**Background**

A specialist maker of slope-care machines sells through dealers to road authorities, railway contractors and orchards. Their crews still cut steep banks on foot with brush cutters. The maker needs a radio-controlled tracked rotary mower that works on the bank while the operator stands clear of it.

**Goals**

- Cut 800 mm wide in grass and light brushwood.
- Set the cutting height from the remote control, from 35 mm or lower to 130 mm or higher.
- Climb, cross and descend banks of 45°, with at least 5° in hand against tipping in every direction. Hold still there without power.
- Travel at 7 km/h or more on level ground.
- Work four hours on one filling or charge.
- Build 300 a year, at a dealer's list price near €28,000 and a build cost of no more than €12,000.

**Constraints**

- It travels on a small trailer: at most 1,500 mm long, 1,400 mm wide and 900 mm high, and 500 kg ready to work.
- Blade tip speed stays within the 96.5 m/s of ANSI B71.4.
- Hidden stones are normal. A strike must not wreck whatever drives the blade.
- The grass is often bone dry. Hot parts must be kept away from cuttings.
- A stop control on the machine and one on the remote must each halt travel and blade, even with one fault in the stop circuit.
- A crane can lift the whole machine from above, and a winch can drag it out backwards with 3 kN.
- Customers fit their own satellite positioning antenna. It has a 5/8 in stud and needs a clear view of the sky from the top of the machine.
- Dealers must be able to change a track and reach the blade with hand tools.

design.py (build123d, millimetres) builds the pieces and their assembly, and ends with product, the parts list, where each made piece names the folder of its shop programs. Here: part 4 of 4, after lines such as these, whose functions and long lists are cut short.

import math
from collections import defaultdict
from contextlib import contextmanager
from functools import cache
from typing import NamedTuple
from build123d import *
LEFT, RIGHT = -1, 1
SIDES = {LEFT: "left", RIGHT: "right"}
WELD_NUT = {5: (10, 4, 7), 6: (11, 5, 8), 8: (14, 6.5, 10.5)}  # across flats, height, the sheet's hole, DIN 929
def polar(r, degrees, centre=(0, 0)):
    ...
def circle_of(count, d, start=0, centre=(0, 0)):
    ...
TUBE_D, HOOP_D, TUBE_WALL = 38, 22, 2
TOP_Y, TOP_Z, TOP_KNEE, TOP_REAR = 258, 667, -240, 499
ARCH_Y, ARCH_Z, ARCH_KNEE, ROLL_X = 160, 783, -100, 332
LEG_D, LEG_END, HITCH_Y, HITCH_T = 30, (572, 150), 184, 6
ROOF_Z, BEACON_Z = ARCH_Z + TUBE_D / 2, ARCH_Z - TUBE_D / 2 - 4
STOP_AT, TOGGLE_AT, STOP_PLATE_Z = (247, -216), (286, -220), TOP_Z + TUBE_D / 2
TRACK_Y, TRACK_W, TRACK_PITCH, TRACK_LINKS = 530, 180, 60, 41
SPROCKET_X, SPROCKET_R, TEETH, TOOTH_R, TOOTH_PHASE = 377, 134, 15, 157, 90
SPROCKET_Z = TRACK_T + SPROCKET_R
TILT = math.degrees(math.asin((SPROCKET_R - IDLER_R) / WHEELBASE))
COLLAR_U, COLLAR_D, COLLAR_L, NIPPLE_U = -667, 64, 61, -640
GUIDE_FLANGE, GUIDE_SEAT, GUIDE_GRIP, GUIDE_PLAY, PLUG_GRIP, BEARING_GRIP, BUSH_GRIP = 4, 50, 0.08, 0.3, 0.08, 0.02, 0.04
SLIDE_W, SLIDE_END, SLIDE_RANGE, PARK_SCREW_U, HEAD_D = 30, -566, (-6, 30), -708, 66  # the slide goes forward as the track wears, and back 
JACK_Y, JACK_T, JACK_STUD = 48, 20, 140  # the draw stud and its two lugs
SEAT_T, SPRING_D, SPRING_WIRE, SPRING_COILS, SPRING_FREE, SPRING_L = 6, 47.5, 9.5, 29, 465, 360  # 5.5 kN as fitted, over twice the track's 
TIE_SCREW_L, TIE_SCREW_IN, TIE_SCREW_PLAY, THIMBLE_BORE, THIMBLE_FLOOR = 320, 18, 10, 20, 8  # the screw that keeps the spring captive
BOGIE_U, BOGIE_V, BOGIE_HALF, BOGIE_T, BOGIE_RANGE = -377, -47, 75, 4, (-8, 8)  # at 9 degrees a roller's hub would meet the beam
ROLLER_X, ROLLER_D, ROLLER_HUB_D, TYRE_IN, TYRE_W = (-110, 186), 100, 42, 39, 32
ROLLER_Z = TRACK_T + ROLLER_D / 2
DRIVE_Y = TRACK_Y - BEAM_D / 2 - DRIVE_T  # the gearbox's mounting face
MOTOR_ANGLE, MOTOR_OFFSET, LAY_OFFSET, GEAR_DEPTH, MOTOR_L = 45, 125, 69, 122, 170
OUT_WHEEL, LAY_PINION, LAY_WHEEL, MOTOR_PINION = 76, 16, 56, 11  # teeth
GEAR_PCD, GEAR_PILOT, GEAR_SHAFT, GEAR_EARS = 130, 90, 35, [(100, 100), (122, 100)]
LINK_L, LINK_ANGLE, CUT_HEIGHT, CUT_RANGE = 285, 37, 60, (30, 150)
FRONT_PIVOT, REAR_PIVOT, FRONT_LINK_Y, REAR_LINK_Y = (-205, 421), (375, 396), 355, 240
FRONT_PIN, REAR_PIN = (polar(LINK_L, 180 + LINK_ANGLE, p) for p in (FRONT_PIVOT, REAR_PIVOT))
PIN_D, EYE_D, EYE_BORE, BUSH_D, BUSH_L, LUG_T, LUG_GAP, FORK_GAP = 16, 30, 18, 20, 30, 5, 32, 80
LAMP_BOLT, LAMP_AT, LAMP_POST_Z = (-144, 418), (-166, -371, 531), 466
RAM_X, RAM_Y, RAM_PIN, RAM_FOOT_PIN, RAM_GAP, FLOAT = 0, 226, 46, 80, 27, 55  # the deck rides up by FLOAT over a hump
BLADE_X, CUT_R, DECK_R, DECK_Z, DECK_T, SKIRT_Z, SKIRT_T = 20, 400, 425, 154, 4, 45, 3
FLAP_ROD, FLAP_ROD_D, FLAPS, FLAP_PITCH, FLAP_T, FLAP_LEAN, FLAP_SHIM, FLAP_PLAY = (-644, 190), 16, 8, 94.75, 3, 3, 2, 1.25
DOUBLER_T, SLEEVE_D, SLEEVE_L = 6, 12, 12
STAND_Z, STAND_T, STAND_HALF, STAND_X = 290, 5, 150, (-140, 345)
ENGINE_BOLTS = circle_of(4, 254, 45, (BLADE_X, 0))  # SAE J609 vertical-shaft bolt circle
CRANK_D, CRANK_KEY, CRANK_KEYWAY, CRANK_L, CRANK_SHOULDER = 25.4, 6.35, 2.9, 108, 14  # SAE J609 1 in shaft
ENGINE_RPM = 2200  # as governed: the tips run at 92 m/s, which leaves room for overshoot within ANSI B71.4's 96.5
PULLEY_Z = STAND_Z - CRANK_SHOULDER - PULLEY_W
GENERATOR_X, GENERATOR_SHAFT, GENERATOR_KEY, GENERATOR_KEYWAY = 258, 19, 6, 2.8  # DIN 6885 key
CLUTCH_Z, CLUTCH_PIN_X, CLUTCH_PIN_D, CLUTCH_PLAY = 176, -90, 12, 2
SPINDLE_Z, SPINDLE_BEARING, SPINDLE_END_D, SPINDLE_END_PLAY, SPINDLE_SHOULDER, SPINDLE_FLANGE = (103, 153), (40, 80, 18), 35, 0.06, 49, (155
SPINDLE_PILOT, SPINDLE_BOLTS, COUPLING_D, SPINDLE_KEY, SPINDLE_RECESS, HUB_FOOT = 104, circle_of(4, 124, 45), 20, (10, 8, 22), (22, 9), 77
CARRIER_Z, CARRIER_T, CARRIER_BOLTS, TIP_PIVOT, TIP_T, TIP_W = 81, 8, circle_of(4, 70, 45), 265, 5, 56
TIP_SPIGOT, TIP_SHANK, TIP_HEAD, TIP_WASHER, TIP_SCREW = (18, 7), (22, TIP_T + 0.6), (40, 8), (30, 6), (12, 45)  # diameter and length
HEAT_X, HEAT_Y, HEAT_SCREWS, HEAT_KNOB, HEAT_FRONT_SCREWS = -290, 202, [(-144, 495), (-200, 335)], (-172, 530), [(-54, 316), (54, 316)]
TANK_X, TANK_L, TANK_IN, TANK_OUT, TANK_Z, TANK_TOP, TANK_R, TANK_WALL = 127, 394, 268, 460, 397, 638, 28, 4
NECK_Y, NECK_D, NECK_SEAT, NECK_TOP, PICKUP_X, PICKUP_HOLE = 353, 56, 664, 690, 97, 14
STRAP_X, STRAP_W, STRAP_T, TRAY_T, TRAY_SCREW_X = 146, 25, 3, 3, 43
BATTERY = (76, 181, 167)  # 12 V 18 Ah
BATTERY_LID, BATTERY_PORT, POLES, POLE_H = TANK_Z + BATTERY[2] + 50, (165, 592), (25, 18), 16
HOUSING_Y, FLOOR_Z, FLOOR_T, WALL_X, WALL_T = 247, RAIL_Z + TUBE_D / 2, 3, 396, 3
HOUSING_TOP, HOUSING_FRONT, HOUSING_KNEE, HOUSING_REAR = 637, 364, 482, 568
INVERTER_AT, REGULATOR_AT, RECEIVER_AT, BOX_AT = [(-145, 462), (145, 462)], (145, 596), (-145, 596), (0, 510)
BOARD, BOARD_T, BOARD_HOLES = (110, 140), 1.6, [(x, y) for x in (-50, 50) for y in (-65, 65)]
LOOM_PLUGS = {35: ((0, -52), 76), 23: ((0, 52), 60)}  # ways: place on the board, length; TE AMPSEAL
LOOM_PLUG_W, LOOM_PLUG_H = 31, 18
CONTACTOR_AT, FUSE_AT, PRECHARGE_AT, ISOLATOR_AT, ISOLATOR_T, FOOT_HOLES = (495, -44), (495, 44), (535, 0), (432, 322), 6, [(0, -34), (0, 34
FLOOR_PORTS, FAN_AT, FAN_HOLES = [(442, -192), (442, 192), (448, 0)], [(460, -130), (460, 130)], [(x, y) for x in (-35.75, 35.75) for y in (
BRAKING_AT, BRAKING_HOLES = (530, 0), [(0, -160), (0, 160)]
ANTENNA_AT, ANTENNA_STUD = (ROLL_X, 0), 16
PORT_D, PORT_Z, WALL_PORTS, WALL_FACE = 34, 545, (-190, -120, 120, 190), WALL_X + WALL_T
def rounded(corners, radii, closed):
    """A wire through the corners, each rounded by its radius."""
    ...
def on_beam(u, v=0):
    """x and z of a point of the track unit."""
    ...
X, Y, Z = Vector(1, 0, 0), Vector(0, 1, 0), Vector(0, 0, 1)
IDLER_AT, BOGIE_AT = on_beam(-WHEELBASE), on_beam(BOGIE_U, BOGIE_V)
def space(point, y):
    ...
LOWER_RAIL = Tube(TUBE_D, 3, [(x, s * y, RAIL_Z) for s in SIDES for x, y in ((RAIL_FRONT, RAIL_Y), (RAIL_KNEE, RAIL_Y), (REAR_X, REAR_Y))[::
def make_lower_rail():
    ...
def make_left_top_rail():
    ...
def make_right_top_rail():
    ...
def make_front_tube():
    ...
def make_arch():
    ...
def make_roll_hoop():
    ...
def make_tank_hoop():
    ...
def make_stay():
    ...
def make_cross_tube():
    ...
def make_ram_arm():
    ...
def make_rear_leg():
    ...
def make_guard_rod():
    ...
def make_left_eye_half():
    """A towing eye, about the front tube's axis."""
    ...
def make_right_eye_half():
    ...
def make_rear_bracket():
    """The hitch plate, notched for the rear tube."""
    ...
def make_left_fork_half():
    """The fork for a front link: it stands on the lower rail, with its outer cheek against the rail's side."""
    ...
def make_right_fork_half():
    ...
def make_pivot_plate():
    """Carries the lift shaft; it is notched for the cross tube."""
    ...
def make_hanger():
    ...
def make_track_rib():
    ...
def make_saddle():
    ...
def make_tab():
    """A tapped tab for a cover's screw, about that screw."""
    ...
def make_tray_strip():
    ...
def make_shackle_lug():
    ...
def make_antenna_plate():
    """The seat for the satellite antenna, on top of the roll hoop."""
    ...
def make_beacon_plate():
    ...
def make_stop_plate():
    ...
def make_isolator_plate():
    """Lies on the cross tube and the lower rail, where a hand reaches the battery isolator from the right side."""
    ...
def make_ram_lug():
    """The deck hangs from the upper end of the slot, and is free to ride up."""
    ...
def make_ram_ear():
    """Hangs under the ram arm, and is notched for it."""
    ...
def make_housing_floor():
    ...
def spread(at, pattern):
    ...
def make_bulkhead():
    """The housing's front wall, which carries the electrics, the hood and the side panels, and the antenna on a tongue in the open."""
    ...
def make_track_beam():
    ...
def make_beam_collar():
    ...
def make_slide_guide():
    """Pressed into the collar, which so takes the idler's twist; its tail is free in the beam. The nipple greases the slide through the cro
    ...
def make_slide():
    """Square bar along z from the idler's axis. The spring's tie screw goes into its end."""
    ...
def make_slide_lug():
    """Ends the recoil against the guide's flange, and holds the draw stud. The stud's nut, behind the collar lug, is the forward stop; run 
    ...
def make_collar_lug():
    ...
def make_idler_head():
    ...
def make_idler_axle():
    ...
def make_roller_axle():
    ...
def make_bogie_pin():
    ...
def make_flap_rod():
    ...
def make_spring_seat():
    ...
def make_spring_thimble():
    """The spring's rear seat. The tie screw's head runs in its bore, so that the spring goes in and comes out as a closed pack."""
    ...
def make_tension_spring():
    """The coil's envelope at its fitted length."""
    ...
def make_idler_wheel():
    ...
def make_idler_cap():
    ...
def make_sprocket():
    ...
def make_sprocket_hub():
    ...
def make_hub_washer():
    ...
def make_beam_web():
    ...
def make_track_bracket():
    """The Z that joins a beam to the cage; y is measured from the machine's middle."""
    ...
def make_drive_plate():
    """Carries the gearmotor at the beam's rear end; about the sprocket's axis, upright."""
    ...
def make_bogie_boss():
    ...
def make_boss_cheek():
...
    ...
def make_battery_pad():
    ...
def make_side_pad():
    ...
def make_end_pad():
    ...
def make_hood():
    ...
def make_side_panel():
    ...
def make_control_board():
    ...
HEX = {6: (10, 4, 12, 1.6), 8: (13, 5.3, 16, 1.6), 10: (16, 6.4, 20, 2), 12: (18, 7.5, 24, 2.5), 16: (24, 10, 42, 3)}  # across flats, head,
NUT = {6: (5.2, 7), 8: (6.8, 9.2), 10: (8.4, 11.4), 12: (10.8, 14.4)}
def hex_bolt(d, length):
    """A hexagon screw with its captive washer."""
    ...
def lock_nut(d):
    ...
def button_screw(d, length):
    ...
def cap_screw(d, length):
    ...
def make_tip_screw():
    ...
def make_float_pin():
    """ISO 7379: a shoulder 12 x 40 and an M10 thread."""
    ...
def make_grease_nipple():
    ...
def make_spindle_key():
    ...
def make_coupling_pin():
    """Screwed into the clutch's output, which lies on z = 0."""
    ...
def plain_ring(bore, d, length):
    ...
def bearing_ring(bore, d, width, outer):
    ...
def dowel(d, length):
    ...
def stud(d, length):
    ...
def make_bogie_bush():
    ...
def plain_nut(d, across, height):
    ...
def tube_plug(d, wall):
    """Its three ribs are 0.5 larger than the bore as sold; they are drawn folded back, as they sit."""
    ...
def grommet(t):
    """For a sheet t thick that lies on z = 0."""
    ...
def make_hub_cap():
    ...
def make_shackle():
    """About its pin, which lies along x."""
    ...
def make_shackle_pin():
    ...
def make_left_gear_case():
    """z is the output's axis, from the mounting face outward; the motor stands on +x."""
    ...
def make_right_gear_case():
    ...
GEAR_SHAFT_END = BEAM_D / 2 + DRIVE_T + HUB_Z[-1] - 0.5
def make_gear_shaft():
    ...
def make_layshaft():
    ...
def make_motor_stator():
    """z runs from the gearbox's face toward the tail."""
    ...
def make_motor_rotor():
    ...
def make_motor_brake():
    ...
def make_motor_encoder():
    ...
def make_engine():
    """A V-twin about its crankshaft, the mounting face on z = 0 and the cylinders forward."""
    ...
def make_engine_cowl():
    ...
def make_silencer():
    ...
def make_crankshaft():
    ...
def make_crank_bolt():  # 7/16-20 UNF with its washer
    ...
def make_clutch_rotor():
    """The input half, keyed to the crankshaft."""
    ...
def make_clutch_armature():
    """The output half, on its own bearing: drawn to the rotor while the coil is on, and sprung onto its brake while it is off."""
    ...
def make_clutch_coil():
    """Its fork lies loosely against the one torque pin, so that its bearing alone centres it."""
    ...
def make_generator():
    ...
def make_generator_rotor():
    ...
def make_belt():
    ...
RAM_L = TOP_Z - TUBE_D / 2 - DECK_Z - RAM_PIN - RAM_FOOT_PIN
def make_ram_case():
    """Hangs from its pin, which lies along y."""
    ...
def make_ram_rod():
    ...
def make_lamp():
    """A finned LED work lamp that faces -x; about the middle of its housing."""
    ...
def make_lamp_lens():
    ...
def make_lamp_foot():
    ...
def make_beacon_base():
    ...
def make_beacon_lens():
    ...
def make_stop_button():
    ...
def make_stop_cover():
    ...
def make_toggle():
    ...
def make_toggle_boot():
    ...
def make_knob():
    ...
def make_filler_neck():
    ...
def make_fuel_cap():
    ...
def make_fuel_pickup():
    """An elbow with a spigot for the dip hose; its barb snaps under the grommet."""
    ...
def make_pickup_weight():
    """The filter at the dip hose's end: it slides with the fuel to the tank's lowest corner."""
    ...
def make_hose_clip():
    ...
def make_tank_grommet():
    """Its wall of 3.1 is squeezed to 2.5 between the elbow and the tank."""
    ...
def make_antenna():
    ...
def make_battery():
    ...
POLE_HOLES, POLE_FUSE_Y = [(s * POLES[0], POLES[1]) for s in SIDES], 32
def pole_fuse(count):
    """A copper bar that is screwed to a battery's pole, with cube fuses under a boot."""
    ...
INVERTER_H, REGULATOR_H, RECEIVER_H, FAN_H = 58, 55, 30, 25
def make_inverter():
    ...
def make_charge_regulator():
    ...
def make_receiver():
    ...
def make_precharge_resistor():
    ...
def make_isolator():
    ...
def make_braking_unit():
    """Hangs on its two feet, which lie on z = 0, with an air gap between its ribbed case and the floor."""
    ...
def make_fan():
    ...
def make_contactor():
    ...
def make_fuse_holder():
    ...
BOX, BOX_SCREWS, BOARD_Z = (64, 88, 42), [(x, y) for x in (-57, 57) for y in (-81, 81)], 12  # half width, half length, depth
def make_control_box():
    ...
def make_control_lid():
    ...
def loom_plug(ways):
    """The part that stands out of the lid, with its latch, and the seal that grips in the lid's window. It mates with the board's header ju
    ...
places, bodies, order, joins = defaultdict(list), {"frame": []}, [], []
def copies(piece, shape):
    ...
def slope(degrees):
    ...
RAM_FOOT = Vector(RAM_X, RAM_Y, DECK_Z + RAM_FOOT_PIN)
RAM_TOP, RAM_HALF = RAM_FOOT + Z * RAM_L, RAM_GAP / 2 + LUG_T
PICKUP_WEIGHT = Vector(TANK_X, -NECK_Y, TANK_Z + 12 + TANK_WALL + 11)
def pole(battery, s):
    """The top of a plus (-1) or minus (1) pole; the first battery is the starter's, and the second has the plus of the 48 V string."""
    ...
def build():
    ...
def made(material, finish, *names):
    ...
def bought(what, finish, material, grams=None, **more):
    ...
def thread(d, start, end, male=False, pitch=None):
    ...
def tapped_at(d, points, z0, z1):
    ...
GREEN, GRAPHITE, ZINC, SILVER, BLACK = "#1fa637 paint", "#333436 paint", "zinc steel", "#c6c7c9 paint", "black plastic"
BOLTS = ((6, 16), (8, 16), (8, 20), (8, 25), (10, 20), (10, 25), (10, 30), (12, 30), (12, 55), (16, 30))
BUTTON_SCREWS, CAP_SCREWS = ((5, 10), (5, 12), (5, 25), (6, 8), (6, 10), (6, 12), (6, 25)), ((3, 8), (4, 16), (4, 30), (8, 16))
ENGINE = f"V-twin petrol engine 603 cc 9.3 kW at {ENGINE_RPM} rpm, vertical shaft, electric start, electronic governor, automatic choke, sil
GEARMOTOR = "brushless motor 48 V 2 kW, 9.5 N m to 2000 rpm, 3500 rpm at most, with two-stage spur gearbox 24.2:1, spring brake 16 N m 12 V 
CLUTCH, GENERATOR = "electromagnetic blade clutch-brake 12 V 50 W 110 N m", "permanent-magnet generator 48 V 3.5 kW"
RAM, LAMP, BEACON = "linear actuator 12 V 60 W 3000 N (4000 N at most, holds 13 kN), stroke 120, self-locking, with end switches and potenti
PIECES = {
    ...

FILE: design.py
    **made("cast iron", GREEN, "Slide guide"),
    **made("spring steel", "blackened steel", "Tension spring"),
    **made("rubber NR", "black rubber", "Roller tyre", "Apron"),
    **made("HDPE", "#e9e9e6 plastic", "Fuel tank"),
    **made("FR4", "green", "Control board"),
    **{f"Bolt M{d}x{n}": bought(f"hexagon screw M{d}x{n} 8.8 with captive washer, ISO 10644", ZINC, "steel", threads=[thread(d, (0, 0, 0), (0, 0, HEX[d][3] - n), True)]) for d, n in BOLTS},
    **{f"Button screw M{d}x{n}": {"bought": f"ISO7380 M{d}x{n}", "finish": ZINC} for d, n in BUTTON_SCREWS},
    **{f"Cap screw M{d}x{n}": {"bought": f"ISO4762 M{d}x{n}", "finish": ZINC} for d, n in CAP_SCREWS},
    **{f"Lock nut M{d}": {"bought": f"ISO7040 M{d}"} for d in NUT},
    **{f"{kind} bearing {part}": bought(f"ball bearing {number}-2RS", "steel", "steel", round(grams * share))
       for kind, number, grams in (("Idler", 6205, 130), ("Roller", 6003, 40), ("Spindle", 6208, 370)) for part, share in (("inner", 0.3), ("outer", 0.7))},
    "Blade screw": {"bought": "ISO4762 M10x20"},
    "Tip screw": {"bought": "ISO10642 M{}x{}".format(*TIP_SCREW)},
    "Tip washer": bought("heavy washer DIN 7349 M12", "zinc steel", "steel"),
    "Washer M12": {"bought": "ISO7089 M12"},
    "Draw stud": {"bought": f"ROD M12x{JACK_STUD}"},
    "Draw nut": {"bought": "ISO7040 M12"},
    "Tie screw": bought(f"socket screw DIN 912 M12x{TIE_SCREW_L} 10.9", "blackened steel", "steel", threads=[thread(12, (0, 0, 49 - TIE_SCREW_L), (0, 0, -TIE_SCREW_L), True)]),
    "Float pin": bought("shoulder screw ISO 7379 12 x 40, M10", "blackened steel", "steel", threads=[thread(10, (0, 0, -40), (0, 0, -56), True)]),
    "Grease nipple": bought("grease nipple DIN 71412 A M8", ZINC, "steel", threads=[thread(8, (0, 0, 0), (0, 0, -6), True)]),
    "Spindle key": bought("parallel key DIN 6885 A {} x {} x {}".format(*SPINDLE_KEY), "steel", "steel"),
    "Coupling pin": bought("coupling pin M10 with rubber bush 20 x 12", "blackened steel", "steel", 30, threads=[thread(10, (0, 0, 0), (0, 0, -16), True)]),
    "Spring pin": bought("slotted spring pin ISO 8752 10 x 55", "blackened steel", "steel", 22),
    "Clutch pin": {"bought": f"ISO2338 {CLUTCH_PIN_D}x55"},
    "Strap stud": {"bought": "ROD M6x40"},
    "Skid stud": {"bought": "ROD M8x20"},
    "Nut M6": {"bought": "ISO4032 M6"},
    "Crank bolt": bought("hexagon screw 7/16-20 UNF x 1 1/2 with captive washer", ZINC, "steel", threads=[thread(11.1, (0, 0, 0), (0, 0, -34), True, 1.27)]),
    **{f"Weld nut M{d}": bought(f"hexagon weld nut DIN 929 M{d}", GRAPHITE, "steel", threads=tapped_at(d, [(0, 0)], 0, high)) for d, (_, high, _) in WELD_NUT.items()},
    "Weld sleeve": bought("round weld-in nut M8, 12 x 12", GRAPHITE, "steel", threads=tapped_at(8, [(0, 0)], 0, SLEEVE_L)),
    "Tank grommet": bought("fuel tank bushing for a 14 mm hole", "black rubber", "rubber NBR"),
    "Flap washer": bought("shim ring DIN 988 16 x 22 x 2", "blackened steel", "steel"),
    "Link bush": bought("sintered bronze bush 16 x 20 x 30", "bronze", "sintered bronze"),
    "Bogie bush": bought("flanged sintered bronze bush 25 x 30 x 28", "bronze", "sintered bronze"),
    "Grommet": bought("cable grommet 34 x 3", "black rubber", "rubber EPDM"),
    **{pad: bought(f"self-adhesive EPDM sponge strip {size}", "black foam", "foam") for pad, size in (("Battery pad", "40 x 75"), ("Side pad", "25 x 3"), ("End pad", "25 x 6"))},
    "Hub cap": bought("ribbed cap plug for a 50 mm bore", BLACK, "HDPE"),
    "Rail plug": bought("ribbed plug for tube 38 x 3", "#b9babc plastic", "HDPE"),
    "Tube plug": bought("ribbed plug for tube 38 x 2", "#1fa637 plastic", "HDPE"),
    "Leg plug": bought("ribbed plug for tube 30 x 2", BLACK, "HDPE"),
    "Shackle": bought("long dee shackle M10", "stainless steel", "steel", threads=[thread(10, (-12.5, 0, 0), (-24.5, 0, 0))]),
    "Shackle pin": bought("screw pin of a dee shackle M10", "stainless steel", "steel", threads=[thread(10, (0, 0, -36), (0, 0, -49), True)]),
    "Track": bought(f"rubber track {TRACK_W} x {TRACK_PITCH} x {TRACK_LINKS} with steel cords and links", "#1b1b1c rubber", "rubber", 17900),
    **{f"{side.title()} gear case": bought(GEARMOTOR, "#2b2c2f paint", "aluminium", 6000, threads=[
        *tapped_at(10, circle_of(8, GEAR_PCD), 0, -16), *tapped_at(10, [(u, s * v) for u, v in GEAR_EARS], -GEAR_DEPTH, 20 - GEAR_DEPTH)]) for s, side in SIDES.items()},
    "Gear shaft": bought(GEARMOTOR, "steel", "steel", 2700, threads=tapped_at(10, [(0, 0)], GEAR_SHAFT_END, GEAR_SHAFT_END - 22)),
    "Layshaft": bought(GEARMOTOR, "steel", "steel", 1200),
    "Motor stator": bought(GEARMOTOR, "#1d1d1f paint", "aluminium", 6500),
    "Motor rotor": bought(GEARMOTOR, "steel", "steel", 3200),
    "Motor brake": bought(GEARMOTOR, ZINC, "steel", 1700),
    "Motor encoder": bought(GEARMOTOR, BLACK, "PA6", 120),
    "Engine": bought(ENGINE, "#4a4b4d paint", "aluminium", 25000, threads=[*tapped_at(8, spread((-BLADE_X, 0), ENGINE_BOLTS), 0, 25), *(
        thread(6, (x - BLADE_X, s * HEAT_Y, z - STAND_Z), (x - BLADE_X, s * (HEAT_Y - 12), z - STAND_Z)) for s in SIDES for x, z in (*HEAT_SCREWS, HEAT_KNOB))]),
    "Engine cowl": bought(ENGINE, "#1c1c1d plastic", "PP", 2200),
    "Silencer": bought(ENGINE, "#55565a paint", "steel", 3800, threads=[thread(6, (HEAT_X - BLADE_X, y, z - STAND_Z), (HEAT_X - BLADE_X + 14, y, z - STAND_Z)) for y, z in HEAT_FRONT_SCREWS]),
    "Crankshaft": bought(ENGINE, "steel", "steel", 9500, threads=[thread(11.1, (0, 0, -CRANK_L), (0, 0, 36 - CRANK_L), pitch=1.27)]),
    "Clutch rotor": bought(CLUTCH, ZINC, "steel", 2200),
    "Clutch armature": bought(CLUTCH, ZINC, "steel", 1400, threads=tapped_at(10, CARRIER_BOLTS, CLUTCH_Z, CLUTCH_Z + 20)),
    "Clutch coil": bought(CLUTCH, "blackened steel", "steel", 1600),
    "Generator": bought(GENERATOR, "#1d1d1f paint", "aluminium", 6200),
    "Generator rotor": bought(GENERATOR, "steel", "steel", 3300, threads=tapped_at(8, [(0, 0)], PULLEY_Z - STAND_Z + 0.5, PULLEY_Z - STAND_Z + 18.5)),
    "Generator belt": bought("V-belt XPZ 812", "black rubber", "rubber", 60),
    "Ram case": bought(RAM, "#1d1d1f paint", "aluminium", 2600),
    "Ram rod": bought(RAM, "stainless steel", "steel", 600),
    "Lamp": bought(LAMP, "#1d1d1f paint", "aluminium", 260),
    "Lamp lens": bought(LAMP, "#dfe3e6 plastic", "PC", 20),
    "Lamp foot": bought(LAMP, "stainless steel", "steel", 45),
    "Beacon base": bought(BEACON, BLACK, "ABS", 130),
    "Beacon lens": bought(BEACON, "#c9cbcd plastic", "PC", 90),
    "Stop button": bought("one-piece emergency stop button 22 mm, 2 NC, 12 V 3 A", "#d5261c plastic", "PA6", 45, threads=[thread(22, (0, 0, 0), (0, 0, -20), True, 1.5)]),
    "Stop collar": bought("yellow collar for a 22 mm button", "#f0c419 plastic", "PA6", 6),
    "Stop cover": bought("ring nut M22 x 1.5 with shroud", BLACK, "PA6", 25, threads=[thread(22, (0, 0, 0), (0, 0, -24), pitch=1.5)]),
    "Main switch": bought("toggle switch 12 V 30 A", BLACK, "PA6", 25, threads=[thread(12, (0, 0, 0), (0, 0, 9), True, 0.75)]),
    "Switch boot": bought("boot nut M12 x 0.75 for a toggle switch", "#55565a plastic", "steel", 6, threads=[thread(12, (0, 0, 0), (0, 0, 6.5), pitch=0.75)]),
    "Knob": bought("knob M6 x 12", BLACK, "PA6", 16, threads=[thread(6, (0, 0, 0), (0, 0, -12), True)]),
    "Filler neck": bought("spin-weld filler neck 56 x 4", "#e9e9e6 plastic", "HDPE", threads=[thread(NECK_D, (0, 0, 0), (0, 0, -20), True, 4)]),
    "Fuel cap": bought("vented fuel cap 56 mm with gasket and roll-over valve", BLACK, "PA6", 45, threads=[thread(NECK_D, (0, 0, 0), (0, 0, -20), pitch=4)]),
    "Fuel pickup": bought("fuel pick-up elbow 6.35 mm with anti-siphon valve", "#e9e9e6 plastic", "acetal (POM)", 15),
    "Pickup weight": bought("weighted fuel filter for a dip hose", "brass", "brass", 60),
    "Hose clip": bought("mini hose clip 10 to 12", ZINC, "steel", 5),
    "Battery": bought("lead-acid AGM battery 12 V 18 Ah", "#2a2b2d plastic", "ABS", 5500, threads=tapped_at(5, POLE_HOLES, BATTERY[2] + POLE_H, BATTERY[2] + POLE_H - 10)),
    "Drive fuse": bought("battery terminal fuse block with 175 A 58 V fuse", "#d5261c plastic", "PA6", 90),
    "Starter fuse": bought("dual battery terminal fuse block with 200 A and 30 A 58 V fuses", "#d5261c plastic", "PA6", 160),
    "Isolator": bought("battery isolator switch 60 V 275 A, IP66", "#d5261c plastic", "PA6", 200),
    "Inverter": bought("finned motor inverter 48 V 80 A with hard-wired torque-off input, IP65", "aluminium", "aluminium", 1300),
    "Charge regulator": bought("finned synchronous rectifier and charge regulator 48 V 70 A, floating at 54.4 V, battery current limited to 5 A", "aluminium", "aluminium", 650),
    "Braking unit": bought("braking chopper 48 V set to 56 V, with 0.9 ohm resistor for 3.5 kW over 60 s and thermal switch, IP65", "aluminium", "aluminium", 2100),
    "Precharge resistor": bought("aluminium-housed resistor 100 ohm 50 W", "aluminium", "aluminium", 35),
    "Fan": bought("fan 80 x 25, 12 V 4 W, 100 m3/h, IP68", BLACK, "PA6", 110),
    "Receiver": bought("radio receiver 12 V 2.4 GHz with two safety relays", "#f0c419 plastic", "PA6", 250),
    "Antenna": bought("stub antenna 2.4 GHz with M16 stud and coaxial lead", BLACK, "ASA", 70, threads=[thread(ANTENNA_STUD, (0, 0, 0), (0, 0, -14), True, 1.5)]),
    "Antenna nut": bought("thin nut M16 x 1.5", "brass", "brass", threads=[thread(ANTENNA_STUD, (0, 0, 0), (0, 0, 5), pitch=1.5)]),
    "Contactor": bought("contactor 48 V 200 A, coil 12 V 8 W", BLACK, "PA6", 400),
    "Fuse holder": bought("fuse holder with 100 A 58 V fuse", BLACK, "PA6", 110),
    **{f"Loom plug {ways}": bought(f"sealed keyed plug, {ways} ways, 17 A a pin", BLACK, "PBT-GF30", 2 * ways) for ways in LOOM_PLUGS},
    "Control box": bought("die-cast enclosure IP65", "aluminium", "aluminium", 520, threads=[*tapped_at(4, BOX_SCREWS, BOX[2], BOX[2] - 14), *tapped_at(3, BOARD_HOLES, BOARD_Z, 3)]),
    "Control lid": bought("lid with two plug windows for the enclosure", "aluminium", "aluminium", 240),
}


def ram_travel(cut):
    """How far the actuator draws in for a height of cut."""
    rise = cut - CUT_HEIGHT
    drop = LINK_L * math.sin(math.radians(LINK_ANGLE)) - rise
    return round(RAM_L - math.hypot(RAM_L - rise, math.sqrt(LINK_L ** 2 - drop ** 2) - LINK_L * math.cos(math.radians(LINK_ANGLE))), 1)


def hinge(name, on, at, axis=Y, **more):
    return {"name": name, "type": "hinge", "on": on, "moves": more.pop("moves", name), "at": list(at), "axis": list(axis), **more}


def pinned(one, other, at):
    return {"between": [one, other], "at": list(at), "axis": list(Y)}


GEAR_RATIO = OUT_WHEEL / LAY_PINION * LAY_WHEEL / MOTOR_PINION
MOTOR_TORQUE, MOTOR_PEAK, MOTOR_RPM, GEAR_EFFICIENCY = 9.5, 16, 3500, 0.94


def track_joints(s):
    side, y, axis = SIDES[s], s * TRACK_Y, (SPROCKET_X, SPROCKET_Z)
    return [hinge(f"{side} sprocket", "frame", space(axis, y)),
            hinge(f"{side} layshaft", "frame", space(polar(LAY_OFFSET, MOTOR_ANGLE, axis), s * (DRIVE_Y - 90))),
            hinge(f"{side} motor rotor", "frame", space(polar(MOTOR_OFFSET, MOTOR_ANGLE, axis), s * (DRIVE_Y - 200))),
            {"name": f"{side} tension", "type": "slide", "on": "frame", "moves": f"{side} slide", "at": list(space(on_beam(NIPPLE_U), y)), "axis": list(slope(TILT)), "range": list(SLIDE_RANGE)},
            hinge(f"{side} idler", f"{side} slide", space(IDLER_AT, y)),
            hinge(f"{side} bogie", "frame", space(BOGIE_AT, y), range=list(BOGIE_RANGE), holds_by="load"),
            *[hinge(f"{side} {station} roller", f"{side} bogie", space((x, ROLLER_Z), y)) for x, station in zip(ROLLER_X, ("front", "rear"))]]


def track_stops(s):
    side, n = SIDES[s], 1 + (s == RIGHT)
    return [{"joint": f"{side} tension", "at": SLIDE_RANGE[0], "between": [f"Draw nut-{n}", f"Collar lug-{n}"]},
            {"joint": f"{side} tension", "at": SLIDE_RANGE[1], "between": [f"Slide lug-{n}", f"Slide guide-{n}"]},
            *({"joint": f"{side} bogie", "at": end, "between": [f"Left bogie plate-{n}", f"Bogie stop-{2 * n - k}"]} for end, k in zip(BOGIE_RANGE, (1, 0)))]


def track_couples(s):
    side, n = SIDES[s], 1 + (s == RIGHT)
    return [{"follows": f"{side} layshaft", "drive": f"{side} sprocket", "ratio": -OUT_WHEEL / LAY_PINION, "between": [f"Layshaft-{n}", f"Gear shaft-{n}"], "unit": True},
            {"follows": f"{side} motor rotor", "drive": f"{side} layshaft", "ratio": -LAY_WHEEL / MOTOR_PINION, "between": [f"Motor rotor-{n}", f"Layshaft-{n}"], "unit": True},
            {"follows": f"{side} idler", "drive": f"{side} sprocket", "between": [f"Idler wheel-{2 * n}", f"Sprocket-{n}"], "belt": f"Track-{n}"},
            *[{"follows": f"{side} {station} roller", "drive": f"{side} sprocket", "between": [f"Roller tyre-{4 * n - k}", f"Sprocket-{n}"], "belt": f"Track-{n}"} for k, station in ((2, "front"), (0, "rear"))]]


# The harness. The heavy leads keep to the right side and the petrol to the left.
# Both batteries' minus goes through the isolator, and each plus has its fuse on the pole.
# 48 V rail: four batteries in series -> 175 A fuse -> 200 A contactor -> two inverters (80 A peak each), in 25 mm2. A 100 ohm resistor across the contactor precharges the inverters.
#   The generator's regulator (70 A) joins ahead of the contactor through its own 100 A fuse, and holds the batteries' charge to 5 A.
#   The braking unit (62 A at 56 V) hangs on the inverters' side, and burns what the motors return downhill, with the contactor shut or open.
#   Each inverter feeds its motor's three phases (3 x 10 mm2), and reads its encoder (5 V).
# 12 V rail: the fifth battery, charged by the engine's own 15 A coil. It feeds the starter (16 mm2, 200 A fuse), and through a 30 A fuse and the main switch the control board (4 mm2).
#   The board's outputs: contactor coil 0.7 A, two track brakes 2 A each, blade clutch 4.2 A, lift actuator 5 A both ways, lamp 1.5 A, beacon 0.5 A, the engine's run (1 A), start and throttle lines,
#   and two fans (0.3 A each), which draw air through the hood's slots, down the fins and out through the floor.
#   Its inputs: the receiver, the lift's potentiometer, the engine's speed and oil switch, and its own tilt sensor; it commands the inverters over CAN.
#   All its leads end in two plugs of different size: 35 ways for supply, loads and stop button, 23 ways for inverters and receiver.
# Stop: two channels, each a contact of the button and a safety relay of the receiver in series, hold in two force-guided relays, whose contacts lie in series and are watched by the controller.
#   They feed the track brakes, the inverters' torque-off inputs, the contactor coil, the lift's relays, the clutch and the engine's run line.
#   Either channel alone drops the track brakes, cuts the motors, brakes the blade, halts the lift and stops the engine.
# What runs to the deck is cut 150 longer than drawn, for the lift; that slack, the ties at each grommet and the clips of the hoses' hidden ends aren't drawn

RED_LEAD, BLACK_LEAD, GREY_LEAD = "red rubber", "black rubber", "grey rubber"

def cable(d, finish, on_frame, on_deck=()):
    """Corners on the frame, then on the deck, rounded to 3 diameters."""
    through = []
    for body, run in (("frame", on_frame), ("deck", on_deck)):
        if run:
            edges = rounded([Vector(p) for p in run], [3 * d] * len(run), False).order_edges()
            stations = [*((edge, 0) for edge in edges), (edges[-1], 1)]
            through += [[body, [round(v, 1) for v in edge.position_at(u)], [round(v, 3) for v in edge.tangent_at(u)]] for edge, u in stations]
    return {"d": d, "finish": finish, "through": through}


def through_wall(port, dy, dz, *xs):
    """Points on a line through one of the bulkhead's grommets."""
    return [(x, WALL_PORTS[port] + dy, PORT_Z + dz) for x in xs]


def through_tray(dx, dz, *ys):
    """Points on a line through the battery tray's grommet."""
    return [(TANK_X + BATTERY_PORT[0] + dx, y, BATTERY_PORT[1] + dz) for y in ys]


def from_plug(ways, dy, dz, x):
    """Out of a loom plug's back, as far as x."""
    (y, z), _ = LOOM_PLUGS[ways]
    return [(at, BOX_AT[0] + y + dy, BOX_AT[1] + z + dz) for at in (WALL_FACE + BOX[2] + 4 + LOOM_PLUG_H, x)]


def on_inverter(s, z, x, dy=0):
    """From an inverter's terminal at that height, out as far as x."""
    return [(at, s * (INVERTER_AT[1][0] + dy), z) for at in (WALL_FACE + INVERTER_H, x)]


def battery_leads():
    starter, drive = (pole(k, -1) + Y * POLE_FUSE_Y for k in (0, 1))
    x, y, z = ISOLATOR_AT[0] - 26, ISOLATOR_AT[1], FLOOR_Z + ISOLATOR_T + 30
    (cx, cy), (tx, ty), switch = CONTACTOR_AT, TOGGLE_AT, STOP_PLATE_Z - 22
    minus = [pole(k, 1) - Z * 7 for k in (0, 4)]
    return [
        *[cable(10, BLACK_LEAD, [pole(k, 1) + Vector(6, 0, -7), pole(k + 1, -1) + Vector(-6, 0, -7)]) for k in (1, 2, 3)],
        cable(8, BLACK_LEAD, [minus[0] + Y * 6, minus[0] + Y * 32, minus[1] + Y * 32, minus[1] + Y * 6]),
        cable(10, BLACK_LEAD, [pole(4, 1) + Vector(-3, 0, 2), *through_tray(5, -6, TANK_IN + 4, 228), (334, 228, 470), (334, y + 12, 470), (334, y + 12, z), (x, y + 12, z)]),
        cable(10, BLACK_LEAD, [(x, y - 4, z), (356, y - 4, z), (356, y - 4, 485), (356, WALL_PORTS[3] - 6, 485), *through_wall(3, -6, 4, 356, 489), *on_inverter(RIGHT, 482, 489)[::-1]]),
        cable(8, BLACK_LEAD, [(x, y - 17, z - 14), (345, y - 17, z - 14), (345, y - 17, 440), (345, 200, 440), (310, 200, 430)],
              [(BLADE_X + u, v, STAND_Z + 45) for u, v in ((170, 180), (80, 180), (80, 116))]),  # the engine's earth
        cable(8, RED_LEAD, [starter + Vector(35, -6, 18), starter + Vector(58, -20, 18), *through_tray(-6, -4, starter.Y - 20, 170), (255, 150, 560)], [(BLADE_X + u, 128, STAND_Z + 190) for u in (160, 114)]),
        cable(10, RED_LEAD, [drive + Vector(11, 4, 18), *through_tray(5, 6, drive.Y + 4, WALL_PORTS[3] + 6), *through_wall(3, 6, 4, 350, 499), (cx + 12, WALL_PORTS[3] + 6, 415), (cx + 12, cy + 26, 415)]),
        cable(5, RED_LEAD, [starter + Vector(0, -11, 24), starter + Vector(0, -31, 24), *through_tray(-6, 7, starter.Y - 31, ty + 30), (tx - 8, ty, switch - 25), (tx - 8, ty, switch)]),
        cable(5, RED_LEAD, [*from_plug(35, -14, 11, 487), *through_wall(1, 6, -6, 487, 305), (tx + 8, ty, switch - 50), (tx + 8, ty, switch)]),
    ]


def power_leads():
    """Between the units in the housing, and to the generator."""
    (cx, cy), (fx, fy), (px, py), (bx, by), (ry, rz) = CONTACTOR_AT, FUSE_AT, PRECHARGE_AT, FLOOR_PORTS[2], REGULATOR_AT
    floor, regulator, braking = FLOOR_Z + FLOOR_T, WALL_FACE + REGULATOR_H, (BRAKING_AT[0] - 35, FLOOR_Z - 34)

    def to_braking_unit(dy, z):
        return [(bx, by + dy, z), (bx, by + dy, braking[1]), (braking[0], by + dy, braking[1])]

    return [
        cable(10, RED_LEAD, [(cx, cy - 26, 418), *on_inverter(LEFT, 418, cx)[::-1]]),
        *[cable(10, finish, [*on_inverter(LEFT, z, x), *on_inverter(RIGHT, z, x)[::-1]]) for finish, z, x in ((RED_LEAD, 437, 526), (BLACK_LEAD, 503, 511))],
        cable(8, RED_LEAD, [(regulator, ry, rz), (490, ry, rz), (455, fy + 14, rz), (455, fy + 14, floor + 20), (fx - 15, fy + 14, floor + 20)]),
        cable(8, RED_LEAD, [(fx, fy - 27, floor + 20), (cx, cy + 26, floor + 20)]),
        cable(8, BLACK_LEAD, [(regulator, ry, rz - 18), (482, ry, rz - 18), *on_inverter(RIGHT, 514, 482)[::-1]]),
        cable(12, BLACK_LEAD, [(445, WALL_PORTS[2] - 6, rz - 27), *through_wall(2, -6, -4, 430, 375)], [(GENERATOR_X, 30, STAND_Z + z) for z in (142, 112)]),
        *[cable(3, RED_LEAD, [(px, py + dy, floor + 16), (px, py + dy, floor + dz), (px, cy + dy, floor + dz), (cx + 22, cy + dy, floor + dz)]) for dy, dz in ((18, 42), (-18, 30))],
        cable(8, RED_LEAD, [(cx - 22, cy - 18, 396), (bx, cy - 18, 396), *to_braking_unit(-6, 396)]),
        cable(8, BLACK_LEAD, [(bx, INVERTER_AT[0][0] + 56, 412), *to_braking_unit(6, 412)]),
        cable(5, BLACK_LEAD, [*from_plug(35, 10, -10, 497), *on_inverter(RIGHT, 470, 497)[::-1]]),  # the board's return
    ]


def drive_leads(s):
    """Phases, encoder and brake of a track's motor; its inverter's control lead, and its fan."""
    (x, y), (fan_x, fan_y) = FLOOR_PORTS[s == RIGHT], FAN_AT[s == RIGHT]
    motor_x, motor_z = polar(MOTOR_OFFSET, MOTOR_ANGLE, (SPROCKET_X, SPROCKET_Z))
    face, under, lane, fan = DRIVE_Y - GEAR_DEPTH - MOTOR_L, INVERTER_AT[0][1] - 58, y - s * 8, (fan_x + 13, fan_y - s * 38)
    brake = from_plug(35, s * 23, -10, 480)
    return [cable(13, BLACK_LEAD, [(x - 2, y + s * 3, under), (x - 2, y + s * 5, FLOOR_Z - 10), (x - 2, s * (face + 8), motor_z + 58.9)]),
            cable(5, GREY_LEAD, [(x - 4, lane, under), (x - 4, lane, FLOOR_Z - 20), (motor_x, s * (face - 51), motor_z + 60), (motor_x, s * (face - 51), motor_z + 28)]),
            cable(5, BLACK_LEAD, [*brake, (480, lane, brake[1][2]), (480, lane, 390), (x + 5, lane, 390), (x + 5, lane, FLOOR_Z - 20), (motor_x, s * (face - 20), motor_z + 64), (motor_x, s * (face - 20), motor_z + 48)]),
            cable(5, GREY_LEAD, [*from_plug(23, s * 20, -6, 479), *on_inverter(s, 510, 479, -50)[::-1]]),
            cable(3, BLACK_LEAD, [*from_plug(35, s * 31, -10, fan[0]), (*fan, brake[1][2]), (*fan, FLOOR_Z + FLOOR_T + FAN_H)])]


def control_leads():
    shell, rail, level, ram = -TANK_IN + TRAY_T + 8, ARCH_Z - TUBE_D / 2 - 3.5, from_plug(35, 0, 1, 0)[0][2], RAM_TOP.Z - 55

    def round_inverter(dy, x, port, port_y, port_z, ahead):
        return [*from_plug(35, dy, 1, x), (x, WALL_PORTS[port] + port_y, level), *through_wall(port, port_y, port_z, x, ahead)]

    coil = from_plug(35, -10, -10, 490)
    return [
        cable(4, BLACK_LEAD, [*coil, (490, CONTACTOR_AT[1], coil[1][2]), (490, CONTACTOR_AT[1], FLOOR_Z + FLOOR_T + 62)]),
        cable(8, BLACK_LEAD, [*from_plug(35, 6, 11, 497), *through_wall(2, 6, 6, 497, 345)], [(BLADE_X + x, 30, STAND_Z + 190) for x in (150, 112)]),  # engine
        cable(6, BLACK_LEAD, [*from_plug(35, 18, 11, 487), *through_wall(2, 7, -6, 487, 375)], [(300, 158, 340), *[(x, y, PULLEY_Z - 20) for x, y in ((300, 158), (BLADE_X, 182), (BLADE_X, 66))]]),  # clutch
        cable(7, BLACK_LEAD, [*round_inverter(31, 486, 3, 5, -8, 250), (160, RAM_Y, ram), (RAM_X + 84, RAM_Y, ram)]),
        cable(6, BLACK_LEAD, [*round_inverter(-31, 482, 0, -6, -6, 344), (304, shell, PORT_Z - 6), (-112, shell, PORT_Z - 6), (-112, *LAMP_AT[1:]), (LAMP_AT[0] + 24, *LAMP_AT[1:])]),
        cable(7, BLACK_LEAD, [*round_inverter(-22, 492, 0, 6, 6, 300), (*STOP_AT, 580), (*STOP_AT, STOP_PLATE_Z - 43)]),
        cable(5, BLACK_LEAD, [*from_plug(35, -4, 11, 497), *through_wall(1, -6, 6, 497, 344), (ROLL_X, -TOP_Y + 23, 600), *[(ROLL_X, *polar(53.5, a, (76 - TOP_Y, ARCH_Z - 76))) for a in (165, 135, 105)],
                              (ROLL_X, -90, rail), (ROLL_X, -56, BEACON_Z - 7)]),
        cable(6, GREY_LEAD, [*from_plug(23, -8, 7, 483), (478, *RECEIVER_AT), (WALL_FACE + RECEIVER_H, *RECEIVER_AT)]),
        cable(3, BLACK_LEAD, [(420, WALL_PORTS[1] + 6, RECEIVER_AT[1] - 27), *through_wall(1, 6, 6, 420, ANTENNA_AT[0]), (*ANTENNA_AT, HOUSING_TOP - 36), (*ANTENNA_AT, HOUSING_TOP - 16)]),
    ]


def fuel_hoses():
    """6.35 bore. The dip hose is long enough for its weight to reach the tank's far corners; the feed goes down behind the tank, and passes below the leads there."""
    elbow, pump = Vector(TANK_X + PICKUP_X, -NECK_Y, TANK_TOP), Vector(BLADE_X + 50, -134, STAND_Z + 160)
    low, loop, behind = PICKUP_WEIGHT.Z, elbow.X + 70, TANK_X + TANK_L / 2 + 15
    return [cable(8, BLACK_LEAD, [elbow - Z * 24, elbow - Z * 70, (loop, -NECK_Y, 500), (loop, -NECK_Y, low), PICKUP_WEIGHT + X * 14]),
            cable(11, BLACK_LEAD, [elbow + Vector(26, 0, 12), (behind, -NECK_Y, elbow.Z + 12), (behind, -NECK_Y, 434), (behind, -205, 434), (290, -205, 434)], [pump + Vector(90, -60, 0), pump - Y * 60, pump])]


def harness():
    return [*battery_leads(), *power_leads(), *drive_leads(LEFT), *drive_leads(RIGHT), *control_leads(), *fuel_hoses()]


if __name__ == "__main__":
    build()
    assembly = Compound(children=[
        *copies("Lower rail", make_lower_rail()),  # Lower rail
        *copies("Left top rail", make_left_top_rail()),  # Left top rail
        *copies("Right top rail", make_right_top_rail()),  # Right top rail
        *copies("Front tube", make_front_tube()),  # Front tube
        *copies("Arch", make_arch()),  # Arch
        *copies("Roll hoop", make_roll_hoop()),  # Roll hoop
        *copies("Tank hoop", make_tank_hoop()),  # Tank hoop
        *copies("Stay", make_stay()),  # Stay
        *copies("Cross tube", make_cross_tube()),  # Cross tube
        *copies("Ram arm", make_ram_arm()),  # Ram arm
        *copies("Rear leg", make_rear_leg()),  # Rear leg
        *copies("Guard rod", make_guard_rod()),  # Guard rod
        *copies("Ram ear", make_ram_ear()),  # Ram ear
        *copies("Rear bracket", make_rear_bracket()),  # Rear bracket
        *copies("Pivot plate", make_pivot_plate()),  # Pivot plate
        *copies("Hanger", make_hanger()),  # Hanger
        *copies("Track rib", make_track_rib()),  # Track rib
        *copies("Saddle", make_saddle()),  # Saddle
        *copies("Tab", make_tab()),  # Tab
        *copies("Tray strip", make_tray_strip()),  # Tray strip
        *copies("Shackle lug", make_shackle_lug()),  # Shackle lug
        *copies("Antenna plate", make_antenna_plate()),  # Antenna plate
        *copies("Beacon plate", make_beacon_plate()),  # Beacon plate
        *copies("Stop plate", make_stop_plate()),  # Stop plate
        *copies("Housing floor", make_housing_floor()),  # Housing floor
        *copies("Bulkhead", make_bulkhead()),  # Bulkhead
        *copies("Track beam", make_track_beam()),  # Track beam
        *copies("Beam collar", make_beam_collar()),  # Beam collar
        *copies("Beam web", make_beam_web()),  # Beam web
        *copies("Drive plate", make_drive_plate()),  # Drive plate
        *copies("Bogie boss", make_bogie_boss()),  # Bogie boss
        *copies("Bogie stop", make_bogie_stop()),  # Bogie stop
        *copies("Track bracket", make_track_bracket()),  # Track bracket
        *copies("Link tube", make_link_tube()),  # Link tube
        *copies("Short eye", make_short_eye()),  # Short eye
        *copies("Long eye", make_long_eye()),  # Long eye
        *copies("Collar lug", make_collar_lug()),  # Collar lug
        *copies("Boss cheek", make_boss_cheek()),  # Boss cheek
        *copies("Isolator plate", make_isolator_plate()),  # Isolator plate
        *copies("Left eye half", make_left_eye_half()),  # Left eye half
        *copies("Right eye half", make_right_eye_half()),  # Right eye half
        *copies("Left fork half", make_left_fork_half()),  # Left fork half
        *copies("Right fork half", make_right_fork_half()),  # Right fork half
        *copies("Lift shaft", make_lift_shaft()),  # Lift shaft
        *copies("Lift arm", make_lift_arm()),  # Lift arm
        *copies("Drive tie", make_drive_tie()),  # Drive tie
        *copies("Left shield arm", make_left_shield_arm()),  # Left shield arm
        *copies("Right shield arm", make_right_shield_arm()),  # Right shield arm
        *copies("Rear eye", make_short_eye()),  # Rear eye
        *copies("Slide", make_slide()),  # Slide
        *copies("Slide lug", make_slide_lug()),  # Slide lug
        *copies("Idler head", make_idler_head()),  # Idler head
        *copies("Deck top", make_deck_top()),  # Deck top
        *copies("Skirt", make_skirt()),  # Skirt
        *copies("Cheek", make_cheek()),  # Cheek
        *copies("Left skid", make_left_skid()),  # Left skid
        *copies("Right skid", make_right_skid()),  # Right skid
        *copies("Rod hanger", make_rod_hanger()),  # Rod hanger
        *copies("Deflector", make_deflector()),  # Deflector
        *copies("Left lug half", make_left_lug_half()),  # Left lug half
        *copies("Right lug half", make_right_lug_half()),  # Right lug half
        *copies("Rear lug", make_rear_lug()),  # Rear lug
        *copies("Ram lug", make_ram_lug()),  # Ram lug
        *copies("Deck rail", make_deck_rail()),  # Deck rail
        *copies("Deck dome", make_deck_dome()),  # Deck dome
        *copies("Engine stand", make_engine_stand()),  # Engine stand
        *copies("Hatch", make_hatch()),  # Hatch
        *copies("Doubler", make_doubler()),  # Doubler
        *copies("Apron strip", make_apron_strip()),  # Apron strip
        *copies("Side tray", make_side_tray()),  # Side tray
        *copies("Tray foot", make_tray_foot()),  # Tray foot
        *copies("Strap", make_strap()),  # Strap
        *copies("Battery cover", make_battery_cover()),  # Battery cover
        *copies("Hood", make_hood()),  # Hood
        *copies("Side panel", make_side_panel()),  # Side panel
        *copies("Hub washer", make_hub_washer()),  # Hub washer
        *copies("Tank guard", make_tank_guard()),  # Tank guard
        *copies("Idler cap", make_idler_cap()),  # Idler cap
        *copies("Spring seat", make_spring_seat()),  # Spring seat
        *copies("Spring thimble", make_spring_thimble()),  # Spring thimble
        *copies("Roller spacer", make_roller_spacer()),  # Roller spacer
        *copies("Short pin", make_short_pin()),  # Short pin
        *copies("Long pin", make_long_pin()),  # Long pin
        *copies("Pin keeper", make_pin_keeper()),  # Pin keeper
        *copies("Flap rod", make_flap_rod()),  # Flap rod
        *copies("Lamp post", make_lamp_post()),  # Lamp post
        *copies("Pulley washer", make_pulley_washer()),  # Pulley washer
        *copies("Left bogie plate", make_left_bogie_plate()),  # Left bogie plate
        *copies("Right bogie plate", make_right_bogie_plate()),  # Right bogie plate
        *copies("Flap", make_flap()),  # Flap
        *copies("Roller hub", make_roller_hub()),  # Roller hub
        *copies("Idler axle", make_idler_axle()),  # Idler axle
        *copies("Roller axle", make_roller_axle()),  # Roller axle
        *copies("Bogie pin", make_bogie_pin()),  # Bogie pin
        *copies("Sprocket hub", make_sprocket_hub()),  # Sprocket hub
        *copies("Engine pulley", make_engine_pulley()),  # Engine pulley
        *copies("Generator pulley", make_generator_pulley()),  # Generator pulley
        *copies("Blade carrier", make_blade_carrier()),  # Blade carrier
        *copies("Blade tip", make_blade_tip()),  # Blade tip
        *copies("Tip bush", make_tip_bush()),  # Tip bush
        *copies("Sprocket", make_sprocket()),  # Sprocket
        *copies("Idler wheel", make_idler_wheel()),  # Idler wheel
        *copies("Shield", make_shield()),  # Shield
        *copies("Heat shield", make_heat_shield()),  # Heat shield
        *copies("Blade hub", make_blade_hub()),  # Blade hub
        *copies("Spindle", make_spindle()),  # Spindle
        *copies("Spindle housing", make_spindle_housing()),  # Spindle housing
        *copies("Slide guide", make_slide_guide()),  # Slide guide
        *copies("Tension spring", make_tension_spring()),  # Tension spring
        *copies("Roller tyre", make_roller_tyre()),  # Roller tyre
        *copies("Apron", make_apron()),  # Apron
        *copies("Fuel tank", make_fuel_tank()),  # Fuel tank
        *copies("Control board", make_control_board()),  # Control board
        *copies("Bolt M6x16", hex_bolt(6, 16)),  # Bolt M6x16
        *copies("Bolt M8x16", hex_bolt(8, 16)),  # Bolt M8x16
        *copies("Bolt M8x20", hex_bolt(8, 20)),  # Bolt M8x20
        *copies("Bolt M8x25", hex_bolt(8, 25)),  # Bolt M8x25
        *copies("Bolt M10x20", hex_bolt(10, 20)),  # Bolt M10x20
        *copies("Bolt M10x25", hex_bolt(10, 25)),  # Bolt M10x25
        *copies("Bolt M10x30", hex_bolt(10, 30)),  # Bolt M10x30
        *copies("Bolt M12x30", hex_bolt(12, 30)),  # Bolt M12x30
        *copies("Bolt M12x55", hex_bolt(12, 55)),  # Bolt M12x55
        *copies("Bolt M16x30", hex_bolt(16, 30)),  # Bolt M16x30
        *copies("Button screw M5x10", button_screw(5, 10)),  # Button screw M5x10
        *copies("Button screw M5x12", button_screw(5, 12)),  # Button screw M5x12
        *copies("Button screw M5x25", button_screw(5, 25)),  # Button screw M5x25
        *copies("Button screw M6x8", button_screw(6, 8)),  # Button screw M6x8
        *copies("Button screw M6x10", button_screw(6, 10)),  # Button screw M6x10
        *copies("Button screw M6x12", button_screw(6, 12)),  # Button screw M6x12
        *copies("Button screw M6x25", button_screw(6, 25)),  # Button screw M6x25
        *copies("Cap screw M3x8", cap_screw(3, 8)),  # Cap screw M3x8
        *copies("Cap screw M4x16", cap_screw(4, 16)),  # Cap screw M4x16
        *copies("Cap screw M4x30", cap_screw(4, 30)),  # Cap screw M4x30
        *copies("Cap screw M8x16", cap_screw(8, 16)),  # Cap screw M8x16
        *copies("Lock nut M6", lock_nut(6)),  # Lock nut M6
        *copies("Lock nut M8", lock_nut(8)),  # Lock nut M8
        *copies("Lock nut M10", lock_nut(10)),  # Lock nut M10
        *copies("Lock nut M12", lock_nut(12)),  # Lock nut M12
        *copies("Idler bearing inner", bearing_ring(25, 52, 15, False)),  # Idler bearing inner
        *copies("Idler bearing outer", bearing_ring(25, 52, 15, True)),  # Idler bearing outer
        *copies("Roller bearing inner", bearing_ring(17, 35, 10, False)),  # Roller bearing inner
        *copies("Roller bearing outer", bearing_ring(17, 35, 10, True)),  # Roller bearing outer
        *copies("Spindle bearing inner", bearing_ring(*SPINDLE_BEARING, False)),  # Spindle bearing inner
        *copies("Spindle bearing outer", bearing_ring(*SPINDLE_BEARING, True)),  # Spindle bearing outer
        *copies("Blade screw", cap_screw(10, 20)),  # Blade screw
        *copies("Tip screw", make_tip_screw()),  # Tip screw
        *copies("Tip washer", plain_ring(13, *TIP_WASHER)),  # Tip washer
        *copies("Washer M12", plain_ring(13, 24, HEX[12][3])),  # Washer M12
        *copies("Draw stud", stud(12, JACK_STUD)),  # Draw stud
        *copies("Draw nut", lock_nut(12)),  # Draw nut
        *copies("Tie screw", cap_screw(12, TIE_SCREW_L)),  # Tie screw
        *copies("Float pin", make_float_pin()),  # Float pin
        *copies("Grease nipple", make_grease_nipple()),  # Grease nipple
        *copies("Spindle key", make_spindle_key()),  # Spindle key
        *copies("Coupling pin", make_coupling_pin()),  # Coupling pin
        *copies("Spring pin", dowel(10.04, 55)),  # Spring pin
        *copies("Clutch pin", dowel(CLUTCH_PIN_D, 55)),  # Clutch pin
        *copies("Strap stud", stud(6, 40)),  # Strap stud
        *copies("Skid stud", stud(8, 20)),  # Skid stud
        *copies("Nut M6", plain_nut(6, HEX[6][0], NUT[6][0])),  # Nut M6
        *copies("Crank bolt", make_crank_bolt()),  # Crank bolt
        *copies("Weld nut M5", plain_nut(5, *WELD_NUT[5][:2])),  # Weld nut M5
        *copies("Weld nut M6", plain_nut(6, *WELD_NUT[6][:2])),  # Weld nut M6
        *copies("Weld nut M8", plain_nut(8, *WELD_NUT[8][:2])),  # Weld nut M8
        *copies("Weld sleeve", plain_ring(8, SLEEVE_D, SLEEVE_L)),  # Weld sleeve
        *copies("Tank grommet", make_tank_grommet()),  # Tank grommet
        *copies("Flap washer", plain_ring(FLAP_ROD_D + 0.1, 22, FLAP_SHIM)),  # Flap washer
        *copies("Link bush", plain_ring(PIN_D, BUSH_D + BUSH_GRIP, BUSH_L)),  # Link bush
        *copies("Bogie bush", make_bogie_bush()),  # Bogie bush
        *copies("Grommet", grommet(WALL_T)),  # Grommet
        *copies("Battery pad", make_battery_pad()),  # Battery pad
        *copies("Side pad", make_side_pad()),  # Side pad
        *copies("End pad", make_end_pad()),  # End pad
        *copies("Hub cap", make_hub_cap()),  # Hub cap
        *copies("Rail plug", tube_plug(TUBE_D, LOWER_RAIL.wall)),  # Rail plug
        *copies("Tube plug", tube_plug(TUBE_D, TUBE_WALL)),  # Tube plug
        *copies("Leg plug", tube_plug(LEG_D, TUBE_WALL)),  # Leg plug
        *copies("Shackle", make_shackle()),  # Shackle
        *copies("Shackle pin", make_shackle_pin()),  # Shackle pin
        *copies("Track", make_track()),  # Track
        *copies("Left gear case", make_left_gear_case()),  # Left gear case
        *copies("Right gear case", make_right_gear_case()),  # Right gear case
        *copies("Gear shaft", make_gear_shaft()),  # Gear shaft
        *copies("Layshaft", make_layshaft()),  # Layshaft
        *copies("Motor stator", make_motor_stator()),  # Motor stator
        *copies("Motor rotor", make_motor_rotor()),  # Motor rotor
        *copies("Motor brake", make_motor_brake()),  # Motor brake
        *copies("Motor encoder", make_motor_encoder()),  # Motor encoder
        *copies("Engine", make_engine()),  # Engine
        *copies("Engine cowl", make_engine_cowl()),  # Engine cowl
        *copies("Silencer", make_silencer()),  # Silencer
        *copies("Crankshaft", make_crankshaft()),  # Crankshaft
        *copies("Clutch rotor", make_clutch_rotor()),  # Clutch rotor
        *copies("Clutch armature", make_clutch_armature()),  # Clutch armature
        *copies("Clutch coil", make_clutch_coil()),  # Clutch coil
        *copies("Generator", make_generator()),  # Generator
        *copies("Generator rotor", make_generator_rotor()),  # Generator rotor
        *copies("Generator belt", make_belt()),  # Generator belt
        *copies("Ram case", make_ram_case()),  # Ram case
        *copies("Ram rod", make_ram_rod()),  # Ram rod
        *copies("Lamp", make_lamp()),  # Lamp
        *copies("Lamp lens", make_lamp_lens()),  # Lamp lens
        *copies("Lamp foot", make_lamp_foot()),  # Lamp foot
        *copies("Beacon base", make_beacon_base()),  # Beacon base
        *copies("Beacon lens", make_beacon_lens()),  # Beacon lens
        *copies("Stop button", make_stop_button()),  # Stop button
        *copies("Stop collar", plain_ring(22.2, 33, 10)),  # Stop collar
        *copies("Stop cover", make_stop_cover()),  # Stop cover
        *copies("Main switch", make_toggle()),  # Main switch
        *copies("Switch boot", make_toggle_boot()),  # Switch boot
        *copies("Knob", make_knob()),  # Knob
        *copies("Filler neck", make_filler_neck()),  # Filler neck
        *copies("Fuel cap", make_fuel_cap()),  # Fuel cap
        *copies("Fuel pickup", make_fuel_pickup()),  # Fuel pickup
        *copies("Pickup weight", make_pickup_weight()),  # Pickup weight
        *copies("Hose clip", make_hose_clip()),  # Hose clip
        *copies("Battery", make_battery()),  # Battery
        *copies("Drive fuse", pole_fuse(1)),  # Drive fuse
        *copies("Starter fuse", pole_fuse(2)),  # Starter fuse
        *copies("Isolator", make_isolator()),  # Isolator
        *copies("Inverter", make_inverter()),  # Inverter
        *copies("Charge regulator", make_charge_regulator()),  # Charge regulator
        *copies("Receiver", make_receiver()),  # Receiver
        *copies("Antenna", make_antenna()),  # Antenna
        *copies("Antenna nut", plain_nut(ANTENNA_STUD, 20, 5)),  # Antenna nut
        *copies("Braking unit", make_braking_unit()),  # Braking unit
        *copies("Precharge resistor", make_precharge_resistor()),  # Precharge resistor
        *copies("Fan", make_fan()),  # Fan
        *copies("Contactor", make_contactor()),  # Contactor
        *copies("Fuse holder", make_fuse_holder()),  # Fuse holder
        *copies("Control box", make_control_box()),  # Control box
        *copies("Control lid", make_control_lid()),  # Control lid
        *copies("Loom plug 35", loom_plug(35)),  # Loom plug 35
        *copies("Loom plug 23", loom_plug(23)),  # Loom plug 23
    ])
    product = {
        "name": "Radio-controlled tracked slope mower",
        "yearly": 300,
        "pieces": PIECES,
        "bodies": bodies,
        "joins": joins,

        "joints": [
            *track_joints(LEFT), *track_joints(RIGHT),
            hinge("rear links", "frame", space(REAR_PIVOT, 0)),
            hinge("deck", "rear links", space(REAR_PIN, 0)),
            *[hinge(f"{side} link", "frame", space(FRONT_PIVOT, s * FRONT_LINK_Y)) for s, side in SIDES.items()],
            hinge("ram case", "frame", RAM_TOP),
            {"name": "lift", "type": "slide", "on": "ram case", "moves": "ram rod", "at": list(RAM_FOOT), "axis": list(Z), "range": [ram_travel(cut) for cut in CUT_RANGE], "after": {"float.slide": 0}},
            {"name": "float", "type": "turn-slide", "on": "deck", "moves": "float", "at": list(RAM_FOOT), "axis": list(-Z), "about": list(Y), "range": [0, FLOAT], "holds_by": "load"},
            hinge("engine", "deck", (BLADE_X, 0, PULLEY_Z), -Z, moves="crankshaft"),
            hinge("blade clutch", "crankshaft", (BLADE_X, 0, CLUTCH_Z), -Z, moves="blade", holds_by=["Clutch rotor-1", "Clutch armature-1"]),
            hinge("generator rotor", "deck", (GENERATOR_X, 0, PULLEY_Z), -Z),
            *[hinge(f"{end} tip", "blade", (BLADE_X + s * TIP_PIVOT, 0, CARRIER_Z), Z, holds_by="load") for s, end in ((-1, "front"), (1, "rear"))],
            *[hinge(f"flap {k + 1}", "deck", spot.position, range=[-65, 90], holds_by="load") for k, spot in enumerate(places["Flap"])],
        ],
        "loops": [*[pinned(f"{side} link", "deck", space(FRONT_PIN, s * FRONT_LINK_Y)) for s, side in SIDES.items()], pinned("ram rod", "float", RAM_FOOT)],
        "stops": [*track_stops(LEFT), *track_stops(RIGHT), *({"joint": "float.slide", "at": end, "between": ["Float pin-1", "Ram lug-1"]} for end in (0, FLOAT))],
        "couples": [*track_couples(LEFT), *track_couples(RIGHT),
                    {"follows": "generator rotor", "drive": "engine", "between": ["Generator pulley-1", "Engine pulley-1"], "belt": "Generator belt-1"}],
        "springs": [{"copy": f"Tension spring-{n}", "from": ["frame", list(space(on_beam(SLIDE_END + SEAT_T + SPRING_L), s * TRACK_Y))],
                     "to": [f"{side} slide", list(space(on_beam(SLIDE_END + SEAT_T), s * TRACK_Y))]} for n, (s, side) in enumerate(SIDES.items(), 1)],
        "drives": [
            *[{"joint": f"{side} sprocket", "by": [f"Motor stator-{n}", f"Motor rotor-{n}"], "rated": round(MOTOR_TORQUE * GEAR_RATIO * GEAR_EFFICIENCY),
               "peak": round(MOTOR_PEAK * GEAR_RATIO * GEAR_EFFICIENCY), "speed": round(6 * MOTOR_RPM / GEAR_RATIO), "brake": True} for n, side in enumerate(SIDES.values(), 1)],
            {"joint": "lift", "by": ["Ram case-1", "Ram rod-1"], "rated": 3000, "peak": 4000, "speed": 10, "brake": True},
            {"joint": "engine", "by": ["Engine-1", "Crankshaft-1"], "rated": 40, "peak": 42, "speed": 6 * ENGINE_RPM},
        ],
        "tools": [{"on": "Blade carrier-1", "at": [BLADE_X, 0, CUT_HEIGHT], "payload_kg": 0}],
        "cables": harness(),
        "order": order,
        "show": [
            {"move": {"lift": ram_travel(CUT_RANGE[1]), "float.slide": 0, "engine": 720}, "seconds": 1.5},
            {"move": {"left sprocket": -240, "right sprocket": -240, "engine": 2160, **{f"flap {k + 1}": -20 for k in range(FLAPS)}}, "seconds": 2, "steady": True},
            {"move": {"lift": ram_travel(CUT_RANGE[0]), "float.slide": 0, "engine": 2880, **{f"flap {k + 1}": 0 for k in range(FLAPS)}}, "seconds": 1.5},
            {"move": {"left sprocket": -120, "right sprocket": -360, "engine": 3600}, "seconds": 1, "steady": True},
        ],
        "spec": {
            "size": [1350, 1240, 760], "grams": 380000, "volts": 48, "watts": 4000, "hot": {"Silencer-1": 350},
            "work": [{"drive": "lift", "by": "motor", "out": "rear links", "travel": 28, "newtons": 320000, "rated": 3000}],
            "loads": [*({"joint": f"{side} sprocket", "newton_metres": 210} for side in SIDES.values()),
                      *({"on": f"Shackle-{n}", "newtons": 1900, "way": [0, 0, 1]} for n in (1, 2)),
                      *({"on": f"Rear bracket-{n}", "newtons": 1500, "way": [1, 0, 0]} for n in (1, 2))],
            "flows": [{"of": "petrol", "bar": 0.1, "in": [TANK_X, -NECK_Y, TANK_Z + 60], "out": [TANK_X + PICKUP_X + 23, -NECK_Y, TANK_TOP + 12], "bore": 4}],
        },
    }
